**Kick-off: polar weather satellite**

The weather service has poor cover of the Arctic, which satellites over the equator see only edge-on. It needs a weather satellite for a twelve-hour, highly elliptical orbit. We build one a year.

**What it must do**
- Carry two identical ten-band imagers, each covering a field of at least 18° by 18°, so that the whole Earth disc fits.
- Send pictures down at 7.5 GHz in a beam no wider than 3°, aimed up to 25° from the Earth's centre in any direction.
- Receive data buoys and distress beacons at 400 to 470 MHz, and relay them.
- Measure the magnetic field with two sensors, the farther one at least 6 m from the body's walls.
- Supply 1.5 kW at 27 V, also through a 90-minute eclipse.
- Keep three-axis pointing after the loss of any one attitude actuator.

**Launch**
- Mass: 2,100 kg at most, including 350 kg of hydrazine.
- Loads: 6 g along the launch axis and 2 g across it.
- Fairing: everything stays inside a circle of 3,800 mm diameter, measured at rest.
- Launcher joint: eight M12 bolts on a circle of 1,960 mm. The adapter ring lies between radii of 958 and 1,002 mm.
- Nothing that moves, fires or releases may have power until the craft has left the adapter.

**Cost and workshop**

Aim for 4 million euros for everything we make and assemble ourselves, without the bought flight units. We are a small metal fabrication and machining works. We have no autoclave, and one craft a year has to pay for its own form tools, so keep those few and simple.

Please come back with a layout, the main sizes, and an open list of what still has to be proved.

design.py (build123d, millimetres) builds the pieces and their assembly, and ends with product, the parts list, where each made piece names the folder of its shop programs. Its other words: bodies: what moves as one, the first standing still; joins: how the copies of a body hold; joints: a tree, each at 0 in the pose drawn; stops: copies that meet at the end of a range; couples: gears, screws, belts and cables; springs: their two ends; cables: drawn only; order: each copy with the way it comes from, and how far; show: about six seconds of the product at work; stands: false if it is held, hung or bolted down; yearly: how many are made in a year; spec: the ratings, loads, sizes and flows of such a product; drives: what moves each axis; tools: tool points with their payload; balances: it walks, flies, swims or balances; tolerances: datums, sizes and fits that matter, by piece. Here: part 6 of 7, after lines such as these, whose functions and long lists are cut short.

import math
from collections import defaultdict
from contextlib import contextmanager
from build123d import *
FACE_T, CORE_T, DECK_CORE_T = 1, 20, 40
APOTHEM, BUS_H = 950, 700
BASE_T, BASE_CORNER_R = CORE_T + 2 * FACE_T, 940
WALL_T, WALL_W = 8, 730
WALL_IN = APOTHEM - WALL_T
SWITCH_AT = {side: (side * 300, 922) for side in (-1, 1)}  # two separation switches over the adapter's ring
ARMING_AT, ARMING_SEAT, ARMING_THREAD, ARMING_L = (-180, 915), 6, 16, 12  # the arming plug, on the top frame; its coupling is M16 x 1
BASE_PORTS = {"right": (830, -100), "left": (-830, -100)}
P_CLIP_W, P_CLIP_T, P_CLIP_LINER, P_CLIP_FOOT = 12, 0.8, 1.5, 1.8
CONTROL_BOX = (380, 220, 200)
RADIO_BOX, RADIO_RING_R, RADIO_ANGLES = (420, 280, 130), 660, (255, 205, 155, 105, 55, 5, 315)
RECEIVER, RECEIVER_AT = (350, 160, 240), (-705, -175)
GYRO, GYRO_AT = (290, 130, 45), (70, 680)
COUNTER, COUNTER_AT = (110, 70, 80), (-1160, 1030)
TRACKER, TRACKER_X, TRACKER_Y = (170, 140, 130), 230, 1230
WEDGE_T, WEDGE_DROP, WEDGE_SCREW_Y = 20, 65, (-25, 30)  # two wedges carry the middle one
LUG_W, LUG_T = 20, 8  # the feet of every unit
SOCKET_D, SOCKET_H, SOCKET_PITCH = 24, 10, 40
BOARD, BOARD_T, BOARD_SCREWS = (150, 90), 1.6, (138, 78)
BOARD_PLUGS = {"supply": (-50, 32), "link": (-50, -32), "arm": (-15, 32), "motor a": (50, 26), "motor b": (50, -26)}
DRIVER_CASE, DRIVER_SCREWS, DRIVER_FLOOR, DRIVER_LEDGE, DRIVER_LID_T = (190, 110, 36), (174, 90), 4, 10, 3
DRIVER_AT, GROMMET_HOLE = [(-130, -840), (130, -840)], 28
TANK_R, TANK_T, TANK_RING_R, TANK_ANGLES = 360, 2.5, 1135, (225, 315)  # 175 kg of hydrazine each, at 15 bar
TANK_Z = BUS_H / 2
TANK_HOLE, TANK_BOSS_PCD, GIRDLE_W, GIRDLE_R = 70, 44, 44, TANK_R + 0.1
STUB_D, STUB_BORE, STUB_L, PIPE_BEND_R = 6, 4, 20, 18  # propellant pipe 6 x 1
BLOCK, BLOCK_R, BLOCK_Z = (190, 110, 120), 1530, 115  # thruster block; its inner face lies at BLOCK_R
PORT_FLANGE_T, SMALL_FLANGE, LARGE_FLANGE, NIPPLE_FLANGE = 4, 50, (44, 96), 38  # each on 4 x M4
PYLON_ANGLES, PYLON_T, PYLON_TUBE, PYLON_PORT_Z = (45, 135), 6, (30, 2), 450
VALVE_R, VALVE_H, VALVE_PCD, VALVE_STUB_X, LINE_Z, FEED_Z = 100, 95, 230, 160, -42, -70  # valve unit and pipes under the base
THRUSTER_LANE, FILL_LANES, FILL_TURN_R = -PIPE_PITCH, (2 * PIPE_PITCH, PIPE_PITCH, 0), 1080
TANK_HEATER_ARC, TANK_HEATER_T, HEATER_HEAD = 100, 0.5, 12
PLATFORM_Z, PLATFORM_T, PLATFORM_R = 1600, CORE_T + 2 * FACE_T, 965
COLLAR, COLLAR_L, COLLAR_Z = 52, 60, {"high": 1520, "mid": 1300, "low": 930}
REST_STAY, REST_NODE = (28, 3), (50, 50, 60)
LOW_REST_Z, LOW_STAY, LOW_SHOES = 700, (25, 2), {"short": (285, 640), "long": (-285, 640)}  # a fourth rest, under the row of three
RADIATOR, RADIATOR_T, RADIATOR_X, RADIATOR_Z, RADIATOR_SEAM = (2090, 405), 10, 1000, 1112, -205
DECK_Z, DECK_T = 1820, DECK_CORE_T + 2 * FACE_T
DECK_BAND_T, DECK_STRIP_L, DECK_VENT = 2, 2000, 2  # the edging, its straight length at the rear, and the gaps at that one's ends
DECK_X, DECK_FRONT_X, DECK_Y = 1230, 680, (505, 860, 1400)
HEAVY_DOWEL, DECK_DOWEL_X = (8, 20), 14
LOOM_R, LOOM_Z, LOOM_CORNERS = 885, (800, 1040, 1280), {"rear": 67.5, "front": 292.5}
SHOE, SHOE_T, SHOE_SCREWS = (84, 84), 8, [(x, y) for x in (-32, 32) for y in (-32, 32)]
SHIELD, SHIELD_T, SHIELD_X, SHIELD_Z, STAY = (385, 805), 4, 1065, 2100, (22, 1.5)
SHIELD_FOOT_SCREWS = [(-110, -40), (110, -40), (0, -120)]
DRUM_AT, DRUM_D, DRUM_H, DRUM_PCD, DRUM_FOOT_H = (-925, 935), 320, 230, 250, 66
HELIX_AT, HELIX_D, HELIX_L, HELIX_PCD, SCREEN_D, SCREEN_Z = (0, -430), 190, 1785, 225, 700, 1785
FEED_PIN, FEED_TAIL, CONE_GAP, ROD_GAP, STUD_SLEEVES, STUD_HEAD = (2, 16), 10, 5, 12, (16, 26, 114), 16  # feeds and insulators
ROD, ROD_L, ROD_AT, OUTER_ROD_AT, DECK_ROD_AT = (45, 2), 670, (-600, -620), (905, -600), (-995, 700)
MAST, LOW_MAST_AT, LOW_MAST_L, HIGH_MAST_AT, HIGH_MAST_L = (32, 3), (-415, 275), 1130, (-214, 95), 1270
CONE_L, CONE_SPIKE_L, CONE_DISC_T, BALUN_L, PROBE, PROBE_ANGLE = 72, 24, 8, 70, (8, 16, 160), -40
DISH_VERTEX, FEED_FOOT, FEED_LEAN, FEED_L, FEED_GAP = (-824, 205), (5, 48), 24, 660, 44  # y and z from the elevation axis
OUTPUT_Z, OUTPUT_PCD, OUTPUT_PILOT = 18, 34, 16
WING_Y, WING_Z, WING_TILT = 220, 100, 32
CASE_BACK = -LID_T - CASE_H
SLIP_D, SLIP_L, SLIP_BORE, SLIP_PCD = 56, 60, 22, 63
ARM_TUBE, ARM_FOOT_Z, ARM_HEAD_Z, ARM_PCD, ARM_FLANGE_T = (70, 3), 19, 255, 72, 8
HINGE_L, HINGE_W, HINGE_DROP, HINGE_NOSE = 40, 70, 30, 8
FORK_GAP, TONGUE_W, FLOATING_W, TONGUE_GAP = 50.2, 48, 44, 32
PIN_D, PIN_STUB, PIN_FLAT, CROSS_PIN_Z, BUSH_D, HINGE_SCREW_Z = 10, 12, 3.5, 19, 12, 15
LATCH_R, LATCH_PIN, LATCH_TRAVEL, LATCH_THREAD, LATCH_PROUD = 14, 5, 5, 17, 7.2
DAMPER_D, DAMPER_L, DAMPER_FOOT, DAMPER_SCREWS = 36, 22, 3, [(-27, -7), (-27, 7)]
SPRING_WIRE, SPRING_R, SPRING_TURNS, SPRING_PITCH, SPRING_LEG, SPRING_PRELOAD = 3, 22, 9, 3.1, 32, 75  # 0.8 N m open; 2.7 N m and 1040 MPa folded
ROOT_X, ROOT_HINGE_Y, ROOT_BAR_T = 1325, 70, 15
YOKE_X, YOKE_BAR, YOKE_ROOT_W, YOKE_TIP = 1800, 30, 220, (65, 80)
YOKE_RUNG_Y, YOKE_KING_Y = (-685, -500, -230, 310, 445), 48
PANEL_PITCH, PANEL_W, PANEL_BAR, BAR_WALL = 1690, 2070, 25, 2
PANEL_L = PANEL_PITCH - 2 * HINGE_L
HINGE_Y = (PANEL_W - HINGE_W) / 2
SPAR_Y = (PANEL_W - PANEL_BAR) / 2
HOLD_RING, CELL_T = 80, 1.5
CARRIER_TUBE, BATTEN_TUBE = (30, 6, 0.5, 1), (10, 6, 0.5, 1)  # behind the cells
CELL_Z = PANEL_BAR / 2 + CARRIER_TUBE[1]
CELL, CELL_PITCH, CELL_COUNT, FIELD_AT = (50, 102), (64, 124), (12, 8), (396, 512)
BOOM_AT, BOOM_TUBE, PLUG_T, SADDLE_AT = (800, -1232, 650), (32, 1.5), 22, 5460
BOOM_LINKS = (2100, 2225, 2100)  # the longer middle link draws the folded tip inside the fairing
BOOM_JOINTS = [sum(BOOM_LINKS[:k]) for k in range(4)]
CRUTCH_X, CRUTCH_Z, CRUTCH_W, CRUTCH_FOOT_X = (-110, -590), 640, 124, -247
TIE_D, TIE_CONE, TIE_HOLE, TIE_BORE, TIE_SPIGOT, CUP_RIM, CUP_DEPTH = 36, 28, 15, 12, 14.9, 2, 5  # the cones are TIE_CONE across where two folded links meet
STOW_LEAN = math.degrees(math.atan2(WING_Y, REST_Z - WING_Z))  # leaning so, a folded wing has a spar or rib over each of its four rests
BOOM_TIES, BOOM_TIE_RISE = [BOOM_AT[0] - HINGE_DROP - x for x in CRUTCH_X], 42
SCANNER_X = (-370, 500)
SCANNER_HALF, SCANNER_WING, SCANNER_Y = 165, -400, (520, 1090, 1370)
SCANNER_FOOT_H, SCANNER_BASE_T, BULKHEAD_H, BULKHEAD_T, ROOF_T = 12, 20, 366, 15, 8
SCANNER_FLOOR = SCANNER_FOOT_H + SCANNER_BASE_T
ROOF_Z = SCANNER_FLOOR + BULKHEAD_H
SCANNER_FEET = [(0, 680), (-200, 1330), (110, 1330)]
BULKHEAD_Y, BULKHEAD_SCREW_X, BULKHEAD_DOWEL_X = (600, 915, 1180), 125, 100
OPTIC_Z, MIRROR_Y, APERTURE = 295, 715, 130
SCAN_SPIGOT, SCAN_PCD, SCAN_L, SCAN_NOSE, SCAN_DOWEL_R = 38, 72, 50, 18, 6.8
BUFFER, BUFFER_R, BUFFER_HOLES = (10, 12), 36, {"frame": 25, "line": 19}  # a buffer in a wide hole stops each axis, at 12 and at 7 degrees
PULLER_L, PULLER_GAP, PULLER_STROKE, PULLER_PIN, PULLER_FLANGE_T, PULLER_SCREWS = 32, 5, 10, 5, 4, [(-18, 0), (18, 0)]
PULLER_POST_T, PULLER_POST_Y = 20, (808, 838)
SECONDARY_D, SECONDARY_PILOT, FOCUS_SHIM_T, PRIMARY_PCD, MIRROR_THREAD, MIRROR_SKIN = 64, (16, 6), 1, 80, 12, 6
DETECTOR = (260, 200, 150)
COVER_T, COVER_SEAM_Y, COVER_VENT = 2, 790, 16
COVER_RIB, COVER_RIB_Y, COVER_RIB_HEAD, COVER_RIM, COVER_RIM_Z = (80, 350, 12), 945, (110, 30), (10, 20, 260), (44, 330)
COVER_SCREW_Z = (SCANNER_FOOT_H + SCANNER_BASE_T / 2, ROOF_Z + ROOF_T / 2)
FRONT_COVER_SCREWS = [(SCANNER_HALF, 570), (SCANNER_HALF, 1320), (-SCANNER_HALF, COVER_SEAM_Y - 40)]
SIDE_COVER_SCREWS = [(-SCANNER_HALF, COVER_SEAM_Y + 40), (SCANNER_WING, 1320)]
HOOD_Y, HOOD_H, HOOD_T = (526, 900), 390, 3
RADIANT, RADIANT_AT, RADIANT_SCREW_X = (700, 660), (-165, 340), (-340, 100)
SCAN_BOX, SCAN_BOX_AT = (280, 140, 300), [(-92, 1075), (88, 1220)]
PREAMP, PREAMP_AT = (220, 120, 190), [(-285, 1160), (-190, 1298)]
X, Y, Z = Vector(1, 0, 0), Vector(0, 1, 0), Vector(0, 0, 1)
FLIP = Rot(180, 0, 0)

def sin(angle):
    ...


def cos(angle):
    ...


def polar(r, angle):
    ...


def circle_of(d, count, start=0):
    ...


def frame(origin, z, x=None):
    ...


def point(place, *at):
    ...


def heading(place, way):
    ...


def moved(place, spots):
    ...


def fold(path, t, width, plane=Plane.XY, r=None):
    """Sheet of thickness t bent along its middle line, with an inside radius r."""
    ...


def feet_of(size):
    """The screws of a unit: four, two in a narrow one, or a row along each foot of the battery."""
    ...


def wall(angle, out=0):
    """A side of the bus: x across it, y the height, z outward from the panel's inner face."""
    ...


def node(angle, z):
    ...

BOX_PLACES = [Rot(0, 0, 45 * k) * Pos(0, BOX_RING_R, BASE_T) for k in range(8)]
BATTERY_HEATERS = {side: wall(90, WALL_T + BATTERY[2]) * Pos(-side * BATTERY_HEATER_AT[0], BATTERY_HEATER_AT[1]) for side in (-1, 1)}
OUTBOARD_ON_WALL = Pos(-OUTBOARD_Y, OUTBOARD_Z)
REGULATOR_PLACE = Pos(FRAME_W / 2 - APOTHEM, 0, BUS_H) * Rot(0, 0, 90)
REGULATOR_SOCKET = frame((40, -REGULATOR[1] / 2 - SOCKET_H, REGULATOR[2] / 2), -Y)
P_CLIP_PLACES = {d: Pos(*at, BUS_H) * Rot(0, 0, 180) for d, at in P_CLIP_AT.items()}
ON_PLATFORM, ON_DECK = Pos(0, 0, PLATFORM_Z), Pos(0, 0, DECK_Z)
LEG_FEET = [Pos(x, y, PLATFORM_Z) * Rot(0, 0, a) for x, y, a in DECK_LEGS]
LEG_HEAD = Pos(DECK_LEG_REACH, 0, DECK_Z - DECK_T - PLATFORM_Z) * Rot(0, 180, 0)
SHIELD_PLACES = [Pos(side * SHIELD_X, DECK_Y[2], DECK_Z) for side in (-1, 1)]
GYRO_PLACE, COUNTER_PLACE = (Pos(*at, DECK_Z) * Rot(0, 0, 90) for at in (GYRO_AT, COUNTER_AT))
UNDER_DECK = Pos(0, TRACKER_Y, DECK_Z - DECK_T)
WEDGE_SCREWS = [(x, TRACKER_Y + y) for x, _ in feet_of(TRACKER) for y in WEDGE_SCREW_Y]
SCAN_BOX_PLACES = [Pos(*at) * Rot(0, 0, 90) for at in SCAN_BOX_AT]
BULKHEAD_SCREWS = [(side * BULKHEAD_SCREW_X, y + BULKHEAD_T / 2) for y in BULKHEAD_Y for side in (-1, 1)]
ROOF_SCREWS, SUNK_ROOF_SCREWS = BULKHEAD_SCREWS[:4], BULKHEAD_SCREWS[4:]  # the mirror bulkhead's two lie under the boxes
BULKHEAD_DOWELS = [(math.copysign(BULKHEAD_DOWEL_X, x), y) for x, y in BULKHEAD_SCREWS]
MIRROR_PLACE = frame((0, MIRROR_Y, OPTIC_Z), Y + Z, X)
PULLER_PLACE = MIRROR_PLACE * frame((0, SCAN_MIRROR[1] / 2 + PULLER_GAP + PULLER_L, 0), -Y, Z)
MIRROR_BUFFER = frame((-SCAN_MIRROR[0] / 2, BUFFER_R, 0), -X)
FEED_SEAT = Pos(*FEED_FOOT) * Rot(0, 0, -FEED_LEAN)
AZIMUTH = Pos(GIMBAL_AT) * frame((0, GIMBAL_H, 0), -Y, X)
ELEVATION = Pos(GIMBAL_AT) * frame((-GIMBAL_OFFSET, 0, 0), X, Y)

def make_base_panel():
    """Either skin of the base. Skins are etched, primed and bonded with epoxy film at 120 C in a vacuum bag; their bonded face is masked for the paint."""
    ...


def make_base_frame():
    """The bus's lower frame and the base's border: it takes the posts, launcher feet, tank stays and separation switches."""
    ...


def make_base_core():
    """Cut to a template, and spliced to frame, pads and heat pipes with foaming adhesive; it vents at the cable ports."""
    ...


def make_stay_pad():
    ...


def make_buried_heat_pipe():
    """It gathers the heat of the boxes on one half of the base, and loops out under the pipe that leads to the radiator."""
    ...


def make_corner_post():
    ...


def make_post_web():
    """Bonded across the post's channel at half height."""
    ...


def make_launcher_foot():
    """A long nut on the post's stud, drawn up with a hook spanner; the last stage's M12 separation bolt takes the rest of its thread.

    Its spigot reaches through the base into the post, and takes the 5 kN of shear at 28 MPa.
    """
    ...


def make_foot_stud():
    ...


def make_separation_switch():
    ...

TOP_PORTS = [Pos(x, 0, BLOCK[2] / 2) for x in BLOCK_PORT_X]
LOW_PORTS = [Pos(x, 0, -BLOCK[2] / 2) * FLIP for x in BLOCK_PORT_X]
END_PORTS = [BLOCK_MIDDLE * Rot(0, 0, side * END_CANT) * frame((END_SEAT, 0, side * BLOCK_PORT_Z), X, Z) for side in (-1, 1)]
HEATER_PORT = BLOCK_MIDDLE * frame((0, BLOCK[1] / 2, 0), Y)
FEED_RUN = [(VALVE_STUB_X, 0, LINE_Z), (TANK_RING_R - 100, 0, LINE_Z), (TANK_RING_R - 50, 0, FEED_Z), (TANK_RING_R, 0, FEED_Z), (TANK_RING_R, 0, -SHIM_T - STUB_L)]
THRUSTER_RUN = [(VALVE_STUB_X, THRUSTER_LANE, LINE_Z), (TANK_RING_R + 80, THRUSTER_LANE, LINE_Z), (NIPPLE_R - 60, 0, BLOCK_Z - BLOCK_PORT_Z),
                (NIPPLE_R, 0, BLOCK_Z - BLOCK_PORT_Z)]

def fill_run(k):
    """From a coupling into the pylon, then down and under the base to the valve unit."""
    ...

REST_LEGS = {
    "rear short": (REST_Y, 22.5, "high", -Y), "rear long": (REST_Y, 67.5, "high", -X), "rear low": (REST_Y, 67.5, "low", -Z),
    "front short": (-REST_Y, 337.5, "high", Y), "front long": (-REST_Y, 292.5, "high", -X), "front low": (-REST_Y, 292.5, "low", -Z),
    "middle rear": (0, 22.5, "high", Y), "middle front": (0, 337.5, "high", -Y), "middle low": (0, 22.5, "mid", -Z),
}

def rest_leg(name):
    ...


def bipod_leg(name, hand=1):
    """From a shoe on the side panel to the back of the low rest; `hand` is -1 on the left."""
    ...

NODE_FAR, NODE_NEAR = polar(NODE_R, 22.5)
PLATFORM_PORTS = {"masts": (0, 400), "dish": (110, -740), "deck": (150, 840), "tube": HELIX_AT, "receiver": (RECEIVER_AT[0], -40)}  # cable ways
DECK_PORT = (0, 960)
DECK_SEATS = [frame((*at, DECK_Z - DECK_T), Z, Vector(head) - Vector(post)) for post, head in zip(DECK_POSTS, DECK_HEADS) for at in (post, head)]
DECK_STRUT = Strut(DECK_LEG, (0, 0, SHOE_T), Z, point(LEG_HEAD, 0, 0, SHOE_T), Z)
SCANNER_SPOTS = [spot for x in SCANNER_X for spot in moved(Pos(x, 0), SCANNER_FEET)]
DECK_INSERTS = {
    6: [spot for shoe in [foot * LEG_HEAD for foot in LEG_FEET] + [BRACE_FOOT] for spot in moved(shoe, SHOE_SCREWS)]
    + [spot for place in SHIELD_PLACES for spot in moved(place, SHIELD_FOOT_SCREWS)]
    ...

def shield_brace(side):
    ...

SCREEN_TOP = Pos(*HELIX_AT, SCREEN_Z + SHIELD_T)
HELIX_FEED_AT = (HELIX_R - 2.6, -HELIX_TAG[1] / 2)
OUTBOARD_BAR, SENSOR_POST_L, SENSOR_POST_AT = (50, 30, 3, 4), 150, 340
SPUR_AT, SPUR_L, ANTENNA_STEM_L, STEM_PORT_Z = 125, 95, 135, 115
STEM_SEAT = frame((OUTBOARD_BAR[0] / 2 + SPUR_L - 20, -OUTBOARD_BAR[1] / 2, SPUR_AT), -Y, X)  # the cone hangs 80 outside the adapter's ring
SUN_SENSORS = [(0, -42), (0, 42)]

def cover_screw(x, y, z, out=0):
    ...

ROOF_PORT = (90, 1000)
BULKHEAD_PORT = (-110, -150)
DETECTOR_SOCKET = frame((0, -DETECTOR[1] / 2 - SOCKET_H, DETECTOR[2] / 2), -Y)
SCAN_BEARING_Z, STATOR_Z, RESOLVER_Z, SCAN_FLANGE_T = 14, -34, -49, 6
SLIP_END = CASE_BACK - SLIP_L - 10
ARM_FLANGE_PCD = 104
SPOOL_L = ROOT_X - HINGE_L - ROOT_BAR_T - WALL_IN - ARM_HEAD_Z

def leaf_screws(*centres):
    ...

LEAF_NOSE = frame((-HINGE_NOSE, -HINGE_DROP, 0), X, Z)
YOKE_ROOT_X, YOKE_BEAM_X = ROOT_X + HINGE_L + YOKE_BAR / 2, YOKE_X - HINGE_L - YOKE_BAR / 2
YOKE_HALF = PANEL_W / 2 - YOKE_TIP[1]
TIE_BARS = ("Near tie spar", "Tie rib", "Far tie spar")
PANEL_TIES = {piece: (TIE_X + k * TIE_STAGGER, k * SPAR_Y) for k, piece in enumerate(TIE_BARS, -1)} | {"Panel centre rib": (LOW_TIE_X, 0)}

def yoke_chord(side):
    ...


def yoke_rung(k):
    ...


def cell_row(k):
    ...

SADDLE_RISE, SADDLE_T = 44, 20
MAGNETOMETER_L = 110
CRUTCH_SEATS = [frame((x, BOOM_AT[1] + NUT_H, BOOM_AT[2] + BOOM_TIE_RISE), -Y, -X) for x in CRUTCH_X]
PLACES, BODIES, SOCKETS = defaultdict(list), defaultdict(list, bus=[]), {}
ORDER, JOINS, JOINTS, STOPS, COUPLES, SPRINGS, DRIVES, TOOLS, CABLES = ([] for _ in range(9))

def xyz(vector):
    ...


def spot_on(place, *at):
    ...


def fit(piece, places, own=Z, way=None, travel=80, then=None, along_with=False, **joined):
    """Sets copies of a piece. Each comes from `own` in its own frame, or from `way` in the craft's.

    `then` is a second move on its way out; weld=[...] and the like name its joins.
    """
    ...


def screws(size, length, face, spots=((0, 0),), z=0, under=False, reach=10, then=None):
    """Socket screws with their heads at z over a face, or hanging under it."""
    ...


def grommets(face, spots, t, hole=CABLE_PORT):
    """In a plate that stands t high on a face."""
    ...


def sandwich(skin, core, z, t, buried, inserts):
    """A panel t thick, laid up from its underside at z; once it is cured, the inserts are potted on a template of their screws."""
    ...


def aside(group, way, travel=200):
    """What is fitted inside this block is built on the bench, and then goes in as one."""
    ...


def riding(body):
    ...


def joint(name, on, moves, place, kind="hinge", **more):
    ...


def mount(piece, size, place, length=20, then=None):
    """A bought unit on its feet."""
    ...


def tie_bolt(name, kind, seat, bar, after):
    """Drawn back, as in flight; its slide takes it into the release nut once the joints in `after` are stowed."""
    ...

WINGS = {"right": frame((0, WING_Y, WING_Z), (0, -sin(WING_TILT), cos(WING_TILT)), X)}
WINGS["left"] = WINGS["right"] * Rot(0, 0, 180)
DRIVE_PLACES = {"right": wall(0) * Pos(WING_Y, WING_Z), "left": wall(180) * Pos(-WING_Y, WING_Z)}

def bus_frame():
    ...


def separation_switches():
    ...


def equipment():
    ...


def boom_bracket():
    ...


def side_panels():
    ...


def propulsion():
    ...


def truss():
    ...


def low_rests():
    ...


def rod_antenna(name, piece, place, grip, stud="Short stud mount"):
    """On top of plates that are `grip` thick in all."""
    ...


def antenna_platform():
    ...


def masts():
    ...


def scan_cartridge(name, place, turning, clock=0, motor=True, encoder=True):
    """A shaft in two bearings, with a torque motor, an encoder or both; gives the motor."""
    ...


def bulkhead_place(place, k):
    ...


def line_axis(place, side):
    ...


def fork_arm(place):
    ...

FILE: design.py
def scan_lock(k, place):
    name, seat = f"scan lock {k}", place * PULLER_PLACE
    with aside(name, Z):
        fit("Puller post", place * Location(Plane.YZ))
        parts = fit("Puller body", seat)
        with riding(name):
            parts += fit("Puller pin", seat, along_with=True)
        screws(4, 10, seat, PULLER_SCREWS, PULLER_FLANGE_T)
    screws(6, 30, place, [(0, y) for y in PULLER_POST_Y], SCANNER_FOOT_H, under=True)
    joint(name, "bus", name, seat, "slide", range=[0, PULLER_STROKE], holds_by=parts)


def scan_mechanism(k, place):
    fork_body, mirror_body, front = f"scan fork {k}", f"scan mirror {k}", bulkhead_place(place, 0)
    fit("Scan bulkhead", front)
    grommets(front, [BULKHEAD_PORT], BULKHEAD_T)
    joint(f"frame scan {k}", "bus", fork_body, front, range=[-10.5, 10.5])
    joint(f"line scan {k}", fork_body, mirror_body, line_axis(place, -1), range=[-5.2, 5.2])
    motors = {"frame": scan_cartridge(f"frame drive {k}", front, fork_body)}
    with riding(fork_body):
        with aside(fork_body, Y, 60):
            fit("Scan fork web", front * Pos(0, 0, SCAN_NOSE))
            fit("Scan buffer", front * Pos(-BUFFER_R, 0, SCAN_NOSE) * FLIP)
            fork_arm(line_axis(place, 1))
            motors["line"] = scan_cartridge(f"line drive {k}", line_axis(place, 1), mirror_body, 45, encoder=False)
            with riding(mirror_body):
                fit("Scan mirror", place * MIRROR_PLACE, -X)
                fit("Scan buffer", place * MIRROR_PLACE * MIRROR_BUFFER)
            fork_arm(line_axis(place, -1))
            scan_cartridge(f"line encoder {k}", line_axis(place, -1), mirror_body, -45, motor=False)
            with riding(mirror_body):
                for side in (-1, 1):
                    screws(6, 80, line_axis(place, side), z=-SCAN_L, under=True)
        screws(6, 80, front, z=-SCAN_L, under=True)
    DRIVES.extend({"joint": f"{axis} scan {k}", "by": motor, "rated": 0.42, "peak": 1.2, "speed": 20} for axis, motor in motors.items())

def scanner(k, place):
    roof, spider, back = place * Pos(0, 0, ROOF_Z + ROOF_T), bulkhead_place(place, 1), bulkhead_place(place, 2)
    fit("Scanner foot", [place * Pos(*at) for at in SCANNER_FEET])
    with aside(f"scanner {k}", Z):
        base = fit("Scanner base", place * Pos(0, 0, SCANNER_FOOT_H))
        fit("Heavy dowel", [place * Pos(*at, SCANNER_FLOOR - HEAVY_DOWEL[1] / 2) for at in BULKHEAD_DOWELS], press=base)
        scan_lock(k, place)
        with aside(f"scan mechanism {k}", Z):
            scan_mechanism(k, place)
        with aside(f"secondary {k}", Z):
            fit("Spider bulkhead", spider)
            grommets(spider, [BULKHEAD_PORT], BULKHEAD_T)
            fit("Focus shim", spider * Pos(0, 0, BULKHEAD_T))
            fit("Secondary mirror", spider * Pos(0, 0, BULKHEAD_T + FOCUS_SHIM_T))
            screws(6, 20, spider, under=True)
        with aside(f"primary {k}", Z):
            fit("Baffle tube", back, travel=100, glue=fit("Mirror bulkhead", back))
            grommets(back, [BULKHEAD_PORT], BULKHEAD_T)
            fit("Primary mirror", back * FLIP)
            screws(4, 25, back, circle_of(PRIMARY_PCD, 3), BULKHEAD_T)
            mount("Focal plane", DETECTOR, back * Pos(0, 0, BULKHEAD_T))
            strap = fit("Thermal strap", back * Pos(0, 0, BULKHEAD_T + DETECTOR[2]), glue=[f"Focal plane-{k}"])
        screws(6, 30, place, BULKHEAD_SCREWS, SCANNER_FOOT_H, under=True)
        with aside(f"scanner roof {k}", Z):
            welded = fit("Scanner roof", place * Pos(0, 0, ROOF_Z))
            for half in (0, 180):
                welded += fit("Scanner hood", roof * Pos(0, sum(HOOD_Y) / 2) * Rot(0, 0, half), -Y, weld=list(welded))
        screws(6, 20, roof, ROOF_SCREWS)
        fit("Sunk screw", [roof * Pos(*at) for at in SUNK_ROOF_SCREWS], travel=30)
        grommets(place * Pos(0, 0, ROOF_Z), [ROOF_PORT], ROOF_T)
        for piece, at in zip(("Scan electronics", "Video unit"), SCAN_BOX_PLACES):
            mount(piece, SCAN_BOX, roof * at, 16)
        for at in PREAMP_AT:
            mount("Preamplifier", PREAMP, roof * Pos(*at), 16)
        flank = place * Pos(-SCANNER_HALF - COVER_T, 0)
        front, side = fit("Scanner front cover", place, -Y, travel=900), fit("Scanner side cover", place, -X)
        fit("Cover rim", [flank * frame((-COVER_RIM[0] / 2, COVER_SEAM_Y - 4, z), -Y, X) for z in COVER_RIM_Z], -X, travel=30, glue=front)
        fit("Cover rib", flank * frame((0, COVER_RIB_Y, SCANNER_FOOT_H + 4), -X, -Y), travel=30, glue=side)
        for x, y in FRONT_COVER_SCREWS + SIDE_COVER_SCREWS:
            for z in COVER_SCREW_Z:
                screws(4, 10, place * cover_screw(x, y, z, COVER_T))
        cooler = place * frame((0, SCANNER_Y[2] + RADIATOR_T, 0), -Y, X)
        fit("Radiant cooler", cooler, -Z, glue=strap)
        screws(4, 20, cooler, [(x, z) for x in RADIANT_SCREW_X for z in COVER_SCREW_Z], under=True)
    screws(8, 70, place, SCANNER_FEET[:1], -DECK_T, under=True, then=Y * -450)
    screws(8, 70, place, SCANNER_FEET[1:], -DECK_T, under=True)


def scanner_deck():
    rod, drum = ON_DECK * Pos(*DECK_ROD_AT), ON_DECK * Pos(*DRUM_AT)
    buried = {"Deck band": [Pos()], "Deck strip": [Pos(0, DECK_Y[2] - DECK_BAND_T / 2, DECK_CORE_T / 2) * Rot(0, 90, 0)],
              "Seat pad": [Pos(0, 0, DECK_T - DECK_Z) * seat for seat in DECK_SEATS], "Scanner pad": [Pos(*at) for at in SCANNER_SPOTS]}
    sandwich("Scanner deck", "Deck core", DECK_Z - DECK_T, DECK_T, buried, DECK_INSERTS)
    for k, foot in enumerate(LEG_FEET, 1):
        with aside(f"deck leg {k}", -Z):
            fit("Strut shoe", foot * LEG_HEAD, -Z, weld=fit("Deck strut", foot * DECK_STRUT.place, weld=fit("Strut shoe", foot)))
        screws(6, 18, foot * LEG_HEAD, SHOE_SCREWS, SHOE_T)
    grommets(Pos(0, 0, DECK_Z - DECK_T), [DECK_PORT], DECK_T)
    fit("Tracker wedge", [UNDER_DECK * frame((x - WEDGE_T / 2, 0, 0), X, Y) for x, _ in feet_of(TRACKER)], way=-Z)
    screws(6, 55, ON_DECK, WEDGE_SCREWS)
    mount("Gyro", GYRO, GYRO_PLACE)
    mount("Particle counter", COUNTER, COUNTER_PLACE)
    for k, place in enumerate(SHIELD_PLACES, 1):
        with aside(f"sun shield {k}", Z):
            plates = fit("Shield foot", place)
            plates += fit("Sun shield", place * frame((0, 0, SHIELD_Z - DECK_Z), Y, -X), weld=list(plates))
            for side, piece in ((-1, "Left shield brace"), (1, "Right shield brace")):
                fit(piece, place * shield_brace(side).place, way=Z, weld=plates)
        screws(6, 16, place, SHIELD_FOOT_SCREWS, SHIELD_T)
    fit("Spectrometer foot", [drum * Pos(*at) for at in circle_of(DRUM_PCD, 4, 45)])
    fit("Spectrometer", drum * Pos(0, 0, DRUM_FOOT_H))
    screws(8, 120, drum, circle_of(DRUM_PCD, 4, 45), -DECK_T, under=True)
    fit("Rod screen", rod * Pos(0, 0, -DECK_T) * FLIP)
    fit("Rod balun", rod * Pos(0, 0, -DECK_T - SHOE_T) * FLIP, travel=30)
    rod_antenna("deck rod", "Deck rod antenna", rod, DECK_T + SHOE_T + BALUN_L, "Long stud mount")


# ======== Wings and boom

class HingeLine:
    """Spring hinges in a row across a limb, with one latch and one damper; `fold` is the side to which the outer link folds for launch."""

    def __init__(self, name, limb, x, rows, fold, angle, inner, outer, after=None):
        self.name, self.angle, self.inner, self.outer = name, angle, inner, outer
        self.places = [limb * Pos(x, y, fold * HINGE_DROP) * Rot(90 * fold, 0, 0) for y in rows]
        self.pins = [place * Rot(180 * (y * fold < 0), 0, 0) for place, y in zip(self.places, rows)]  # z toward the limb's middle
        self.after = {f"{name} latch": LATCH_TRAVEL, **(after or {})}
        self.stops, self.tongues = [], []

    def folded(self):
        return {**self.after, self.name: self.angle}

    def fit_forks(self):
        for place in self.places:
            name, = fit("Hinge fork" if self.angle == 180 else "Root fork", place, X)
            screws(6, 45, place * LEAF_NOSE, leaf_screws(0))
            fit("Hinge bush", [end * Pos(0, 0, -FORK_GAP / 2) for end in (place, place * FLIP)], travel=15, press=[name])
            with aside(f"stop of {name}", heading(place, X), 40):  # set so that the latch just drops in, then locked
                self.stops += fit("Stop screw", place * LEAF_NOSE * Pos(0, 0, 2 * HINGE_NOSE - 6))
                fit("Stop nut", place * LEAF_NOSE, -Z)

    def fit_tongues(self):
        for place in self.places:
            leaf_place = place * Rot(0, 180, 0)
            self.tongues += fit("Hinge tongue" if place is self.places[-1] else "Floating tongue", leaf_place, X)
            screws(6, 45, leaf_place * LEAF_NOSE, leaf_screws(0))
            with aside(f"spring of {self.tongues[-1]}", heading(place, Y), 60):
                fit("Spring arbor", place)
                spring, = fit("Hinge spring", place)
            tips = [spot_on(place, side * SPRING_LEG, -SPRING_R, side * SPRING_TURNS * SPRING_PITCH / 2) for side in (-1, 1)]
            SPRINGS.append({"copy": spring, "from": [self.inner, tips[0]], "to": [self.outer, tips[1]]})

    def close(self):
        lug, damper, latch = self.pins[-1] * Pos(-LATCH_R, 0, HINGE_W / 2), self.pins[-1] * FLIP * Pos(0, 0, HINGE_W / 2), f"{self.name} latch"
        seat = lug * Pos(0, 0, LATCH_PROUD)
        with riding(self.outer):
            for place, eye in zip(self.pins, self.tongues):
                fit("Cross pin", place * frame((0, 12, CROSS_PIN_Z), Y), travel=45, press=[eye] + fit("Hinge pin", place, -Z, travel=90))
        with riding(self.inner):
            with aside(latch, heading(seat, Z), 20):
                parts = fit("Latch body", seat)
                with riding(latch):
                    parts += fit("Latch pin", seat, along_with=True)
                fit("Latch nut", lug, -Z)
            fit("Damper body", damper, travel=30)
            with riding(self.outer):
                fit("Damper rotor", damper, along_with=True)
            screws(4, 10, damper, DAMPER_SCREWS, DAMPER_FOOT)
        joint(latch, self.inner, latch, seat, "slide", range=[0, LATCH_TRAVEL], holds_by=parts)
        joint(self.name, self.inner, self.outer, self.places[0], range=[0, self.angle], after=self.after, holds_by=[parts[1], self.tongues[-1]])
        STOPS.append({"joint": self.name, "at": 0, "between": [self.tongues[0], self.stops[0]]})


def across(limb, x, y, side=1):
    return limb * frame((x, y, 0), Y * side, X)


def along(limb, x, y=0, side=1):
    return limb * frame((x, y, 0), X * side, Y)


def yoke(wing):
    sun = heading(wing, Z)
    beam = fit("Yoke beam", across(wing, YOKE_BEAM_X, -YOKE_HALF))
    posts = fit("Yoke king post", [along(wing, YOKE_ROOT_X + YOKE_BAR / 2, side * YOKE_KING_Y) for side in (-1, 1)], way=sun, weld=beam)
    root = fit("Yoke root", across(wing, YOKE_ROOT_X, 0), way=sun, weld=posts)
    for side in (-1, 1):
        tip = fit("Yoke tip", across(wing, YOKE_X - HINGE_L - YOKE_TIP[0] / 2, side * YOKE_HALF, side), way=sun, weld=beam)
        chord = fit("Yoke chord", wing * yoke_chord(side).place, way=sun, weld=root + tip)
        for k, y in enumerate(YOKE_RUNG_Y):
            if y * side > 0:
                fit(f"Yoke rung {'abcde'[k]}", wing * yoke_rung(k).place, way=sun, weld=beam + chord)


def tie_seat(place, bar, bolt=None, after=None, kind="Stack"):
    """One link's share of a hold-down; z points away from the nut. The outermost link carries the bolt."""
    face = Pos(0, 0, PANEL_BAR / 2)
    fit("Tie cone", place * FLIP * face, travel=30, glue=bar)
    if bolt:
        tie_bolt(bolt, kind, place * face, bar, after)
    else:
        fit("Tie cup", place * face, travel=30, glue=bar)


def solar_panel(middle, hand, outward, ties=None, stowed=None):
    """`outward` is 1 if its cells face away from the bus when folded; `hand` mirrors the ties for the left wing."""
    sun, end_x, tied = heading(middle, Z), (PANEL_L - PANEL_BAR) / 2, {}
    cross = fit("Panel cross rib", across(middle, 0, HOLD_RING / 2 - SPAR_Y))
    rings = {side: fit("Stacking ring", middle * Pos(0, side * SPAR_Y, 0.5 - HINGE_DROP), weld=cross) for side in (-1, 1)}
    bars = list(cross)
    for end in (-1, 1):
        pieces = TIE_BARS[::hand] if end == outward else ("Panel spar", "Panel centre rib", "Panel spar")
        rib = tied[pieces[1]] = fit(pieces[1], along(middle, end * PANEL_BAR / 2, 0, end), way=sun, weld=cross)
        rail = fit("Panel rail", across(middle, end * end_x, HINGE_W - PANEL_W / 2), way=sun, weld=rib)
        bars += rail
        for side, piece in zip((-1, 1), pieces[::2]):
            corner = fit("Panel corner", across(middle, end * end_x, side * HINGE_Y), way=sun, weld=rail)
            tied[piece] = fit(piece, along(middle, end * HOLD_RING / 2, side * SPAR_Y, end), way=sun, weld=corner + rings[side])
    on_frame = middle * Pos(2 - PANEL_L / 2, 0, (PANEL_BAR + CARRIER_TUBE[1]) / 2)
    fit("Cell batten", [along(on_frame, 0, side * FIELD_AT[1]) for side in (-1, 1)], way=sun, glue=bars)
    for side, half in ((1, 0), (-1, 180)):
        carriers = fit("Cell carrier", [along(on_frame, 0, side * FIELD_AT[1] + cell_row(k)) for k in range(CELL_COUNT[1])], way=sun, glue=bars)
        fit("Cell field", [middle * Rot(0, 0, half) * Pos(end * FIELD_AT[0], FIELD_AT[1], CELL_Z) for end in (-1, 1)], glue=carriers)
    for n, (piece, (x, y)) in enumerate(PANEL_TIES.items(), 1):
        tie_seat(middle * frame((outward * x, hand * y, 0), Z * outward), tied[piece], ties and f"{ties} {n}", stowed, "Edge" if y else "Stack")


def chain(lines, limb, build):
    """Hangs one link after another on a limb's hinge lines."""
    with riding(lines[0].inner):
        lines[0].fit_forks()
    for k, line in enumerate(lines):
        with riding(line.outer), aside(line.outer, heading(limb, X)):
            build(k)
            line.fit_tongues()
            for following in lines[k + 1:k + 2]:
                following.fit_forks()
        line.close()


def solar_wing(side, wing):
    arm, links, rows = f"{side} arm", [f"{side} yoke"] + [f"{side} panel {k}" for k in (1, 2, 3)], (-HINGE_Y, HINGE_Y)
    head, hand = along(wing, WALL_IN + ARM_HEAD_Z), 1 if side == "right" else -1
    with riding(arm):
        fit("Wing spool", head)
        screws(6, 16, head, circle_of(ARM_FLANGE_PCD, 4), ARM_FLANGE_T)
        fit("Root bar", head * Pos(0, 0, SPOOL_L))
        screws(6, 30, head, circle_of(ARM_PCD, 4, 45), SPOOL_L + ROOT_BAR_T)
        grommets(head * Pos(0, 0, SPOOL_L), [(0, 0)], ROOT_BAR_T, GROMMET_HOLE)
    outer = HingeLine(f"{side} outer fold", wing, YOKE_X + 2 * PANEL_PITCH, rows, -1, 180, links[2], links[3])
    inner = HingeLine(f"{side} inner fold", wing, YOKE_X + PANEL_PITCH, rows, 1, 180, links[1], links[2], outer.folded())
    wrist = HingeLine(f"{side} yoke fold", wing, YOKE_X, rows, -1, 90, links[0], links[1], inner.folded())
    root = HingeLine(f"{side} root fold", wing, ROOT_X, (-ROOT_HINGE_Y, ROOT_HINGE_Y), -1, 90, arm, links[0], {f"{side} wing": round(hand * (180 - WING_TILT + STOW_LEAN), 4)})

    def link(k):
        if k:
            solar_panel(wing * Pos(YOKE_X + (k - 0.5) * PANEL_PITCH, 0), hand, 1 if k % 2 else -1, f"{side} tie" if k == 3 else None, inner.folded() | root.folded())
        else:
            yoke(wing)

    chain([root, wrist, inner, outer], wing, link)


BOOM = frame(BOOM_AT, -X, -Y)


def boom_ties(k):
    """Where link k lies over the two crutches, from the open boom's root."""
    return [(at, 2 * BOOM_LINKS[0] - at, 2 * BOOM_LINKS[1] + at)[k] for at in BOOM_TIES]


def boom_link(k, stowed):
    start, end = along(BOOM, BOOM_JOINTS[k] + HINGE_L), along(BOOM, BOOM_JOINTS[k + 1] - HINGE_L)
    tube = fit("Middle boom tube" if k == 1 else "Boom tube", start * Pos(0, 0, PLUG_T))
    saddle, outward = BOOM * frame((SADDLE_AT, 0, 0), X, -Z), Z if k == 1 else -Z
    for n, at in enumerate(sorted(boom_ties(k)), 1):
        lug = fit("Boom tie lug", BOOM * frame((at - SADDLE_T / 2, 0, 0), X, -Z), travel=BOOM_JOINTS[k + 1] - at, glue=tube)
        tie_seat(BOOM * frame((at, BOOM_TIE_RISE, 0), outward), lug, f"boom tie {n}" if k == 2 else None, stowed)
        if (k, n) == (2, 1):
            fit("Boom saddle", saddle, travel=BOOM_JOINTS[3] - SADDLE_AT, glue=tube)
    fit("Boom plug", [start, end * FLIP], -Z, glue=tube)
    if k == 2:
        for place in (saddle * Pos(0, SADDLE_RISE, SADDLE_T), end):
            name, = fit("Magnetometer", place)
            fit("Titanium screw", [place * Pos(*spot, LUG_T) for spot in leaf_screws(0)], travel=MAGNETOMETER_L + 20)
            SOCKETS[name] = place


def boom():
    outer = HingeLine("boom outer elbow", BOOM, BOOM_JOINTS[2], (0,), 1, 180, "boom 2", "boom 3")
    inner = HingeLine("boom inner elbow", BOOM, BOOM_JOINTS[1], (0,), -1, 180, "boom 1", "boom 2", outer.folded())
    root = HingeLine("boom root", BOOM, 0, (0,), 1, 90, "bus", "boom 1")
    chain([root, inner, outer], BOOM, lambda k: boom_link(k, inner.folded() | root.folded()))


# ======== Harness
# Each cable carries its own return. It ends in a circular plug at a unit, and in a latching housing on a driver board. Plugs and lacing are left out

def cable(d, start, end, *via, on="bus", rise=None, finish="light grey plastic"):
    """From one socket to another, bent at 3.5 diameters; a body's name among the points hands the cable on to that body."""
    rise, run, through = rise or 4 * d, [], []
    for stop in (start.position, point(start, 0, 0, rise), *via, point(end, 0, 0, rise), end.position):
        if isinstance(stop, str):
            on = stop
        elif not run or (Vector(stop) - run[-1][1]).length > 0.5:
            if len(run) > 1 and run[-1][0] == on == run[-2][0] and (run[-1][1] - run[-2][1]).get_angle(Vector(stop) - run[-1][1]) < 0.5:
                run.pop()
            run.append((on, Vector(stop)))
    for k, ((first, a), (second, b)) in enumerate(zip(run, run[1:])):
        way, bends = (b - a).normalized(), (k > 0, k < len(run) - 2)
        ease = min(3.5 * d, (b - a).length / max(sum(bends), 1))
        for body, at in ((first, a + way * ease * bends[0]), (second, b - way * ease * bends[1])):
            if not through or math.dist(through[-1][1], spot_on(Pos(), *at)) > 0.1:
                through.append([body, spot_on(Pos(), *at), xyz(way)])
    CABLES.append({"d": d, "finish": finish, "through": through})


def socket(name, k=0):
    return SOCKETS[name] * Pos(k * SOCKET_PITCH, 0)


def box(k, n, branch=0):
    """Socket n of the k-th unit on the base: 0 is the regulator, 4 the computer. A plug may have a branch on each side."""
    return BOX_PLACES[k % 8] * Pos(n * SOCKET_PITCH, -6 * branch, CONTROL_BOX[2] + SOCKET_H)


def level(place, z):
    return place.position.X, place.position.Y, z


def bridge(d, start, end, z, *via):
    cable(d, start, end, level(start, z), *[(*at, z) for at in via], level(end, z))


def points(place, *spots):
    return [point(place, *spot) for spot in spots]


def loom(name, lane, low):
    """The way up through the brackets on a truss upright."""
    (x, y), = moved(Pos(*polar(LOOM_R, LOOM_CORNERS[name])), [lane])
    return [(x, y, low), (x, y, LOOM_Z[-1] + 60)]


def under_port(name, lane):
    (x, y), = moved(Pos(*PLATFORM_PORTS[name]), [lane])
    return x, y, LOOM_Z[-1] + 60


def through_dish_port(lane, start, rise):
    """From a point by the gimbal down to the platform, along it and through its port."""
    x, y, z = under_port("dish", lane)
    return (start.X, start.Y, PLATFORM_Z + rise), (x, y, PLATFORM_Z + rise), (x, y, z)


def clipped(d):
    """The middle of a clip on the top frame."""
    return point(P_CLIP_PLACES[d], 0, 0, d / 2 + P_CLIP_LINER + P_CLIP_T)


def bus_harness():
    for k in range(8):
        cable(12, box(k, -3), box(k + 1, 3))
    cable(16, socket("Battery-1"), box(0, 0), level(socket("Battery-1") * Pos(0, 0, 54), clipped(16).Z), level(box(0, 0), clipped(16).Z), rise=54)
    for side, heater in BATTERY_HEATERS.items():
        start, end = heater * Pos(0, 0, HEATER_HEAD), box(0, 2 * side, -1)
        cable(3, start, end, level(start * Pos(0, 0, 12), BUS_H + 2), level(end, BUS_H + 2))
    for side in SWITCH_AT:
        bridge(3, SOCKETS["separation switch", side], box(0, 2 * side) * Pos(6 * side, 0), 260)
    bridge(3, box(0, -2, -1) * Pos(6, 0), SOCKETS["arming"], 450)
    bridge(8, box(2, 0), Pos(0, 0, SOCKET_H), 420)
    for wheel in range(1, 5):
        cable(8, box(2 * wheel - 3, 0), socket(f"wheel {wheel}"), level(box(2 * wheel - 3, 0), 300))
    for k, side in ((0, -1), (1, 1)):
        plugs = {name: Pos(*DRIVER_AT[k]) * Pos(*at, BASE_T + DRIVER_LEDGE + BOARD_T) for name, at in BOARD_PLUGS.items()}
        wing = "right" if side > 0 else "left"
        bridge(6, box(4 + side, 2 * side), plugs["supply"], 330)
        bridge(4, box(4, -side), plugs["link"], 270)
        bridge(4, box(0, 2 * side), plugs["arm"], 300, (side * 420, 420), (side * 420, -420))
        motor = socket(f"{wing} wing motor")
        cable(6, motor, plugs["motor a"], level(motor * Pos(0, 0, 24), 360), (side * 480, -480, 360), level(plugs["motor a"], 360))
        brushes = DRIVE_PLACES[wing] * frame((-side * SLIP_D / 2, 0, CASE_BACK - SLIP_L / 2), -X * side)
        cable(12, brushes, box(0, side), level(brushes * Pos(0, 0, 48), 390), level(box(0, side), 390))
        down = [*reversed(loom("front", (side * 8, -10), 500)), level(plugs["motor b"], 500)]
        if side > 0:
            motor = socket("dish azimuth motor")
            cable(6, motor, plugs["motor b"], *points(motor, (60, 0, 24), (60, 0, -30)), *through_dish_port((0, 8), point(motor, 60, 0, -30), 70), *down)
        else:
            motor, loop = socket("dish elevation motor"), points(AZIMUTH, (-90, 0, 85), (-90, -110, 85), (-150, -170, 20), (-90, -110, -60))
            cable(6, motor, plugs["motor b"], point(motor, 57, 0, 24), *loop[:2], "bus", *loop[2:], *through_dish_port((-8, 0), loop[-1], 40), *down, on="gimbal")


def traced(place, run):
    """A heating cable of 2 W a metre from the valve unit, taped along a pipe."""
    _, lane, z = run[0]
    corners = points(place, (math.sqrt(VALVE_R ** 2 - lane ** 2), lane, z), *run[1:])
    ways, side, through = [(b - a).normalized() for a, b in zip(corners, corners[1:])], -Z * (STUB_D / 2 + 1.3), []
    for before, way, after, a, b in zip(ways[:1] + ways, ways, ways[1:] + ways[-1:], corners, corners[1:]):
        if way is not before:
            side = side.rotate(Axis((0, 0, 0), before.cross(way)), before.get_angle(way))
        for corner, bend in ((a, way.get_angle(before)), (b, -way.get_angle(after))):
            through.append(["bus", spot_on(Pos(), *(corner + side + way * PIPE_BEND_R * sin(bend / 2) / cos(bend / 2))), xyz(way)])
    CABLES.append({"d": 2, "finish": "#b9741c plastic", "through": through})


def propulsion_harness():
    """Heaters keep the hydrazine above 10 C in tanks, lines and blocks."""
    regulator = REGULATOR_PLACE * REGULATOR_SOCKET
    cable(4, box(2, 2, -1), regulator, level(box(2, 2, -1), regulator.position.Z))
    for k, angle in zip((3, 5), TANK_ANGLES):
        cable(3, box(k, 1, -1), Rot(0, 0, angle) * frame((TANK_RING_R - GIRDLE_R - TANK_T - HEATER_HEAD, 0, TANK_Z), -X), level(box(k, 1, -1), TANK_Z))
        traced(Rot(0, 0, angle), FEED_RUN)
    for angle in TANK_ANGLES + PYLON_ANGLES:
        traced(Rot(0, 0, angle), THRUSTER_RUN)
    for k in range(len(FILL_LANES)):
        traced(Rot(0, 0, PYLON_ANGLES[1]), fill_run(k)[::-1])


def thruster_harness():
    for k, angle in ((7, 45), (1, 135), (3, 225), (5, 315)):
        side = Rot(0, 0, angle)
        block = side * Pos(BLOCK_R, 0, BLOCK_Z)
        ports = TOP_PORTS + END_PORTS[::-1] + LOW_PORTS[::-1]
        sides = [max(heading(port, Y), heading(port, -Y), key=Y.dot) for port in ports]
        valves = [[block * frame(point(port, 0, 0, PORT_FLANGE_T + z) + out * (20 if port in LOW_PORTS else 15), out) for z in (4, 12)] for port, out in zip(ports, sides)]
        for (_, out), (into, _) in zip(valves, valves[1:]):
            cable(4, out, into, rise=55)
        last = valves[-1][1] if angle in PYLON_ANGLES else valves[0][0]
        cable(4, last, block * HEATER_PORT * Pos(0, 0, HEATER_HEAD), point(last, 0, 0, 65))
        if angle in PYLON_ANGLES:
            cable(4, box(k, 1), valves[0][0], level(box(k, 1), PYLON_PORT_Z),
                  *points(side, (850, 0, PYLON_PORT_Z), (1000, 0, PYLON_PORT_Z), (BLOCK_R + 20, 0, 260), (BLOCK_R + 20, 70, 180)), rise=55)
        else:
            port = BASE_PORTS["right" if angle == 315 else "left"]
            cable(4, box(k, 1), valves[-1][1], level(box(k, 1), 310), (*port, 310), (*port, -20),
                  *points(side, (820, 45, -20), (860, 45, -40), (TANK_RING_R + 60, 45, -40), (BLOCK_R - 150, 75, 40)), rise=55)
    port, post = BASE_PORTS["left"], wall(180, WALL_T) * OUTBOARD_ON_WALL * frame((0, -OUTBOARD_BAR[1] / 2, SENSOR_POST_AT), -Y, X)
    for n, (_, at) in zip((1, 2), SUN_SENSORS):
        way = (port[0] + 7 * n, port[1])
        cable(3, box(2, -n), post * frame((-24, at, SENSOR_POST_L + SHOE_T + 14), -X), level(box(2, -n), 250), (*way, 250), (*way, -30))
    sensor, way = socket("Plasma sensor-1"), (port[0] - 15, port[1])
    cable(3, box(3, 2), sensor, level(box(3, 2), 295), (*way, 295), (*way, -45),
          *points(Rot(0, 0, TANK_ANGLES[0]), (850, -50, -45), (TANK_RING_R + 60, -50, -45), (BLOCK_R - 150, -65, 45), (BLOCK_R + 10, -65, 40), (BLOCK_R + 10, -130, -55)))

def platform_harness():
    radios = [f"Transponder-{k}" for k in range(1, len(RADIO_ANGLES) + 1)]
    up = loom("front", (0, 4), 560)
    cable(12, box(6, 0), socket(radios[-1], 1), level(box(6, 0), 560), *up, level(socket(radios[-1], 1), up[1][2]))
    for first, second in zip(radios, radios[1:]):
        cable(10, socket(first, 1), socket(second, -1))
    lane, over, back = (-16, 0), PLATFORM_Z + 15, RECEIVER_AT[1] + RECEIVER[1] / 2 + 10
    x, y, z = under_port("deck", lane)
    cable(4, box(2, 1), socket("Receiver-1"), level(box(2, 1), 520), *loom("rear", lane, 520), (x, y, z), (x, y, over), (-110, 600, over), (-110, back + 30, over),
          (RECEIVER_AT[0], back + 30, over), (RECEIVER_AT[0], back, over), (RECEIVER_AT[0], back, PLATFORM_Z + RECEIVER[2] + SOCKET_H + 16))
    antenna_leads(radios)


def antenna_leads(radios):
    """A coaxial cable from a transponder to each antenna, but from the receiver to the helix."""
    low, helix = 1380, SCREEN_TOP * Pos(*HELIX_FEED_AT, -FEED_TAIL) * FLIP
    for side, end, via in ((-1, helix, [(*HELIX_AT, low + 20), (*HELIX_AT, PLATFORM_Z + 100), level(helix, PLATFORM_Z + 100)]), (1, socket(radios[0]), [level(socket(radios[0]), low - 20)])):
        start, (x, y, _) = socket("Receiver-1", side), under_port("receiver", (12 * side, 8))
        cable(5, start, end, (x, y, start.position.Z + 20), (x, y, via[0][2]), *via)
    for k, name in ((1, "inner rod"), (2, "deck rod"), (3, "low cone"), (5, "outer rod")):
        bridge(5, socket(radios[k]), socket(name), low - 10 * (k == 3))
    feed, loop = ELEVATION * Pos(0, 0, OUTPUT_Z) * FEED_SEAT, points(AZIMUTH, (100, -100, -40), (140, -100, 70))
    rising = through_dish_port((12, 0), loop[0], 55)[1::-1]
    cable(5, socket(radios[-1]), socket("horn"), level(socket(radios[-1]), low), (*rising[0][:2], low), *rising, *loop,
          "dish", *points(feed, (0, -40, 70), (0, 20, 24), (0, FEED_L - 50, 24)))
    (u, v), top, foot = HIGH_MAST_AT, PLATFORM_Z + SHOE_T + HIGH_MAST_L - 22, PLATFORM_Z + 25
    for k, lane in enumerate((-3, 3)):
        start, end, (x, y, _) = socket(radios[4]) * Pos(0, lane), socket(f"high cone {k}"), under_port("masts", (lane, 0))
        cable(3, start, end, level(start, low), (x, y, low), (x, y, foot), (x, v - 80 + lane, foot), (u + lane, v - 80 + lane, foot), (u + lane, v - 22, foot),
              (u + lane, v - 22, top), *[(u - 40, v - 22, top)] * (k == 0), level(end, top))
    stem = wall(180, WALL_T) * OUTBOARD_ON_WALL * STEM_SEAT
    way_in, up, (x, y) = points(stem, (-35, 0, STEM_PORT_Z), (0, 0, STEM_PORT_Z)), loom("front", (13, 4), 470), BASE_PORTS["left"]
    cable(3, socket(radios[0], -1), socket("service cone"), level(socket(radios[0], -1), up[1][2]), *reversed(up), (-450, -450, 470), (x, y - 12, 470),
          (x, y - 12, way_in[0].Z), *way_in)


def release_harness():
    """A firing line to each release nut; those of the wings' upper rests run up a truss upright and out along a stay, those of the low rests along a bipod leg."""
    for half, plug in ((0, (6, -1)), (180, (3, -1))):
        for branch, name in zip((-1, 0, 1), ("rear short", "middle front", "front short")):
            y, corner, _, _ = REST_LEGS[name]
            start, side, (root, tip) = box(*plug, branch), Rot(0, 0, half), rest_leg(name).ends
            under, beside = -Z * (REST_STAY[0] / 2 + 2), point(node(corner, root.Z), -10, math.copysign(COLLAR, y or 1))
            upright = side * node(corner, 0) * Pos(-75, 5 * branch)
            cable(3, start, SOCKETS[half, y], level(start, 600), level(upright, 600), level(upright, COLLAR_Z["high"] - 150),
                  *points(side, *[tuple(at) for at in (beside - Z * 45, root + (tip - root) * 0.05 - Z * 45, root + (tip - root) * 0.2 + under, root + (tip - root) * 0.8 + under)]),
                  point(SOCKETS[half, y], 0, 0, 50) + heading(side, Y) * math.copysign(40, root.Y - y), rise=50)
        start, end, (root, tip) = box(*plug) * Pos(-6, 0), SOCKETS[half, "low"], bipod_leg("short", cos(half)).ends
        beside = -Y * (LOW_STAY[0] / 2 + 4)
        cable(3, start, end, level(start, BUS_H + 2), (0.8 * root.X, root.Y - 40, BUS_H + 2), (root.X, root.Y - 40, BUS_H + 2),
              root + (tip - root) * 0.25 + beside, root + (tip - root) * 0.6 + beside, rise=50)
    for k, seat in enumerate(CRUTCH_SEATS):
        start, x, over = box(5, -2) * Pos(-6 * k, 0), CRUTCH_X[0] - 20 * k, seat.position.Z + TIE_D / 2 + 12
        by_prop = [(x, -APOTHEM - 15, over), (45 - NODE_NEAR, -APOTHEM - 15, over), (CRUTCH_X[1] + 50, seat.position.Y, over)]
        cable(3, start, SOCKETS[f"boom nut {k + 1}"], level(start, over), (x, -APOTHEM + 220, over), *by_prop * k)
    for side, lane in ((-1, (-10, 13)), (1, (-13, 4))):
        start, end, up = box(5, -2, side), SOCKETS["dish nut", side], loom("front", lane, 530)
        corner = point(end, 0, 0, 20)
        cable(3, start, end, level(start, 530), *up, (corner.X, 70 - APOTHEM, up[1][2]), (corner.X, 70 - APOTHEM, corner.Z), corner)


def deck_harness():
    """One bundle rises from the control boxes up the truss, and through platform and deck."""
    def rising(d, k, n, lane, end, *via, through_deck=True):
        (x, y, top), (u, v), z = under_port("deck", lane), moved(Pos(*DECK_PORT), [lane])[0], PLATFORM_Z + 50 - lane[1]
        cable(d, box(k, n), end, level(box(k, n), 560), *loom("rear", lane, 560), (x, y, top), (x, y, z), (u, v, z), *([(u, v, via[0][2])] if through_deck else []), *via)

    lanes, low = [(x, y) for y in (-9, 0, 9) for x in (-8, 1, 10)], DECK_Z + 9
    for n in range(3):
        rising(4, 7, (-2, -1, 2)[n], lanes[6 + n], socket(f"Star tracker-{n + 1}"), through_deck=False)
    rising(4, 1, -2, lanes[3], ON_DECK * Pos(*DRUM_AT, DRUM_FOOT_H - SOCKET_H) * FLIP, (-150, DECK_PORT[1], low), (DRUM_AT[0] + 150, DRUM_AT[1], low), (*DRUM_AT, low))
    rising(4, 1, -1, lanes[0], socket("Particle counter-1"), (-150, 900, low), (-800, 780, low), (-1080, 790, low), (COUNTER_AT[0], 940, low), (COUNTER_AT[0], 940, DECK_Z + COUNTER[2] + 26))
    rising(4, 6, 1, lanes[2], socket("Gyro-1"), (*GYRO_AT, DECK_Z + GYRO[2] + 26))
    for k, lane, source in ((1, lanes[4], (1, 2)), (2, lanes[5], (6, 2))):
        end = socket(f"Video unit-{k}", -2)
        rising(8, *source, lane, end, level(end, end.position.Z + 32))


def scanner_harness(k, place):
    port, front, servo, video = -BULKHEAD_PORT[0], bulkhead_place(place, 0), f"Scan electronics-{k}", f"Video unit-{k}"
    top, low, fork_body = DECK_Z + ROOF_Z + ROOF_T + SCAN_BOX[2] + SOCKET_H + 12, OPTIC_Z + BULKHEAD_PORT[1], f"scan fork {k}"

    def inward(start, n, end, *via):
        x, y = ROOF_PORT[0] + 6 * n, ROOF_PORT[1]
        cable(3, start, end, level(place * Pos(x, y), top), point(place, x, y, low), *via, finish="white plastic")

    def forward(n, y):
        return points(place, (port + 5 * n, BULKHEAD_Y[1] + 40, low), (port + 5 * n, y, low))

    lead, reader = frame((0, 23.4, STATOR_Z - 2.5), Y), Pos(0, -21, RESOLVER_Z) * FLIP
    inward(socket(servo, -1), 2, front * lead, *forward(2, BULKHEAD_Y[0] + STATOR_Z - 2.5), point(front, -port - 10, 50, STATOR_Z - 2.5), point(front * lead, 0, 0, 26))
    inward(socket(servo, 0), 1, front * reader, *forward(1, BULKHEAD_Y[0] + RESOLVER_Z - 12))
    inward(socket(servo, 1), 0, line_axis(place, 1) * lead, *forward(0, MIRROR_Y + 60), fork_body, point(line_axis(place, 1) * lead, 0, 0, 70))
    inward(socket(servo, 2), -1, line_axis(place, -1) * reader, *forward(-1, BULKHEAD_Y[1] - 40), point(place, -130, BULKHEAD_Y[1] - 60, low), fork_body,
           point(line_axis(place, -1), 0, -70, RESOLVER_Z - 12))
    detector, puller = bulkhead_place(place, 2) * Pos(0, 0, BULKHEAD_T) * DETECTOR_SOCKET, PULLER_PLACE * Pos(0, 0, PULLER_L / 2)
    inward(socket(video, -1), -2, detector, *points(place, (port, BULKHEAD_Y[2] - 30, low), (port, detector.position.Y, low), (0, detector.position.Y, low)))
    inward(socket(servo, 2) * Pos(0, 6), -3, place * frame(puller.position + X * 12.5, X), *forward(-3, puller.position.Y), point(place, port - 15, *tuple(puller.position)[1:]))
    bridge(8, socket(video), socket(servo, -2), top + 40)
    for n in (0, 1):
        bridge(3, socket(video, 1 + n), socket(f"Preamplifier-{2 * k - 1 + n}"), top)


def wing_harness(side, wing):
    """Two strings of 2 x 4 mm2 run behind the cell fields, along the yoke and through the hollow shaft to the slip ring."""
    for row in (-1, 1):
        def tab(k, x):
            return wing * Pos(YOKE_X + (k - 0.5) * PANEL_PITCH + x, row * 110, CELL_Z) * FLIP
        near, far = (FIELD_AT[0] + end * CELL_PITCH[0] * (CELL_COUNT[0] - 1) / 2 for end in (-1, 1))
        for k in (1, 2, 3):
            cable(8, tab(k, -near), tab(k, near), on=f"{side} panel {k}", rise=CELL_Z + 21)
        for k in (1, 2):
            gap = YOKE_X + k * PANEL_PITCH
            cable(8, tab(k, far), tab(k + 1, -far), point(wing, gap - 28, row * 230, -21), f"{side} panel {k + 1}", point(wing, gap + 28, row * 230, -21), on=f"{side} panel {k}", rise=CELL_Z + 21)
        ring_end, lane = WALL_IN + SLIP_END, row * 4.2
        cable(8, tab(1, -far), along(wing, ring_end, -row * 13.5, -1), point(wing, YOKE_X + 28, row * 230, -21), f"{side} yoke",
              *points(wing, (YOKE_X - 28, row * 230, -21), (YOKE_BEAM_X - 30, row * YOKE_KING_Y, -21), (YOKE_ROOT_X + 80, row * YOKE_KING_Y, -21), (YOKE_ROOT_X + 25, lane, -21),
                      (YOKE_ROOT_X - 30, lane, -21)), f"{side} arm",
              *points(wing, (ROOT_X - 15, lane, 0), (ring_end - 35, lane, 0), (ring_end - 35, lane, row * 40), (ring_end - 87, lane, row * 40),
                      (ring_end - 87, -row * 13.5, -row * 10)), on=f"{side} panel 1", rise=CELL_Z + 21)


def boom_harness():
    for n, (name, source) in enumerate((("Magnetometer-1", box(4, 0)), ("Magnetometer-2", box(5, -1)))):
        (x, _, z), drop, run = clipped(6) + X * (3 * n - 1.5), -BOOM_TUBE[0] / 2 - 3 - 4 * n, []
        for k, at in enumerate(BOOM_JOINTS[:3]):
            run += points(BOOM, (at - 140, drop, 0), (at - 50, drop - 60, 0)) if k else points(BOOM, (-20, drop - 60, 60))
            run += [f"boom {k + 1}", *points(BOOM, (at + 50, drop - 60, 0), (at + 140, drop, 0))]
            collars = [(tie, tie) for tie in sorted(boom_ties(k))]
            if k == 2:
                collars = [(collars[0][0], SADDLE_AT + SADDLE_T / 2), collars[1]] if n else collars[:1]
            for first, last in collars:
                run += points(BOOM, (first - 90, drop, 0), (first - 30, drop - 11, 0), (last + 30, drop - 11, 0), (last + 90, drop, 0))[:4 if n or k < 2 else 3]
        head = point(SOCKETS[name], 0, 0, 40)
        end = frame(head - Z * 24, -Z) if n else frame(head + X * 24, X)
        cable(3, source, end, level(source, z), (x, -APOTHEM + 100, z), (x, -APOTHEM - 60, z), (x, -APOTHEM - 60, BOOM_AT[2]), *run,
              (BOOM_AT[0], head.Y + 120, BOOM_AT[2] + drop) if n else (BOOM_AT[0] + 36, head.Y + 80, BOOM_AT[2] + drop))


def harness():
    bus_harness()
    propulsion_harness()
    thruster_harness()
    platform_harness()
    release_harness()
    deck_harness()
    for k, x in enumerate(SCANNER_X, 1):
        scanner_harness(k, ON_DECK * Pos(x, 0))
    for side, wing in WINGS.items():
        wing_harness(side, wing)
    boom_harness()


def build():
    bus_frame()
    separation_switches()
    equipment()
    side_panels()
    propulsion()
    boom_bracket()
    low_rests()
    truss()
    antenna_platform()
    masts()
    for side, wing in WINGS.items():
        solar_wing(side, wing)
    boom()
    fit("Arming plug", Pos(*ARMING_AT, BUS_H + ARMING_SEAT), travel=200, then=Y * 600)  # last of all, on the launcher, over the battery's radiators
    harness()


def copies(piece, part):
    return [place * part for place in PLACES[piece]]


def flow(medium, bar, place, run):
    mouths = [Vector(end) + (Vector(bend) - Vector(end)).normalized() * 5 for end, bend in (run[:2], run[:-3:-1])]
    return {"of": medium, "bar": bar, "in": spot_on(place, *mouths[0]), "out": spot_on(place, *mouths[1]), "bore": 3}


def at_work(sun, azimuth, elevation, frame_scan, line_scan, spin):
    return {"right wing": sun, "left wing": -sun, "dish azimuth": azimuth, "dish elevation": elevation, **{f"wheel {k}": spin for k in (1, 2, 3, 4)},
            **{f"frame scan {k}": frame_scan for k in (1, 2)}, **{f"line scan {k}": line_scan for k in (1, 2)}}


build()

if __name__ == "__main__":
    assembly = Compound(children=[
        *copies("Base panel", make_base_panel()),  # Base panel
        *copies("Base frame", make_base_frame()),  # Base frame
        *copies("Base core", make_base_core()),  # Base core
        *copies("Stay pad", make_stay_pad()),  # Stay pad
        *copies("Buried heat pipe", make_buried_heat_pipe()),  # Buried heat pipe
        *copies("Corner post", make_corner_post()),  # Corner post
        *copies("Post web", make_post_web()),  # Post web
        *copies("Launcher foot", make_launcher_foot()),  # Launcher foot
        *copies("Foot stud", make_foot_stud()),  # Foot stud
        *copies("Separation switch", make_separation_switch()),  # Separation switch
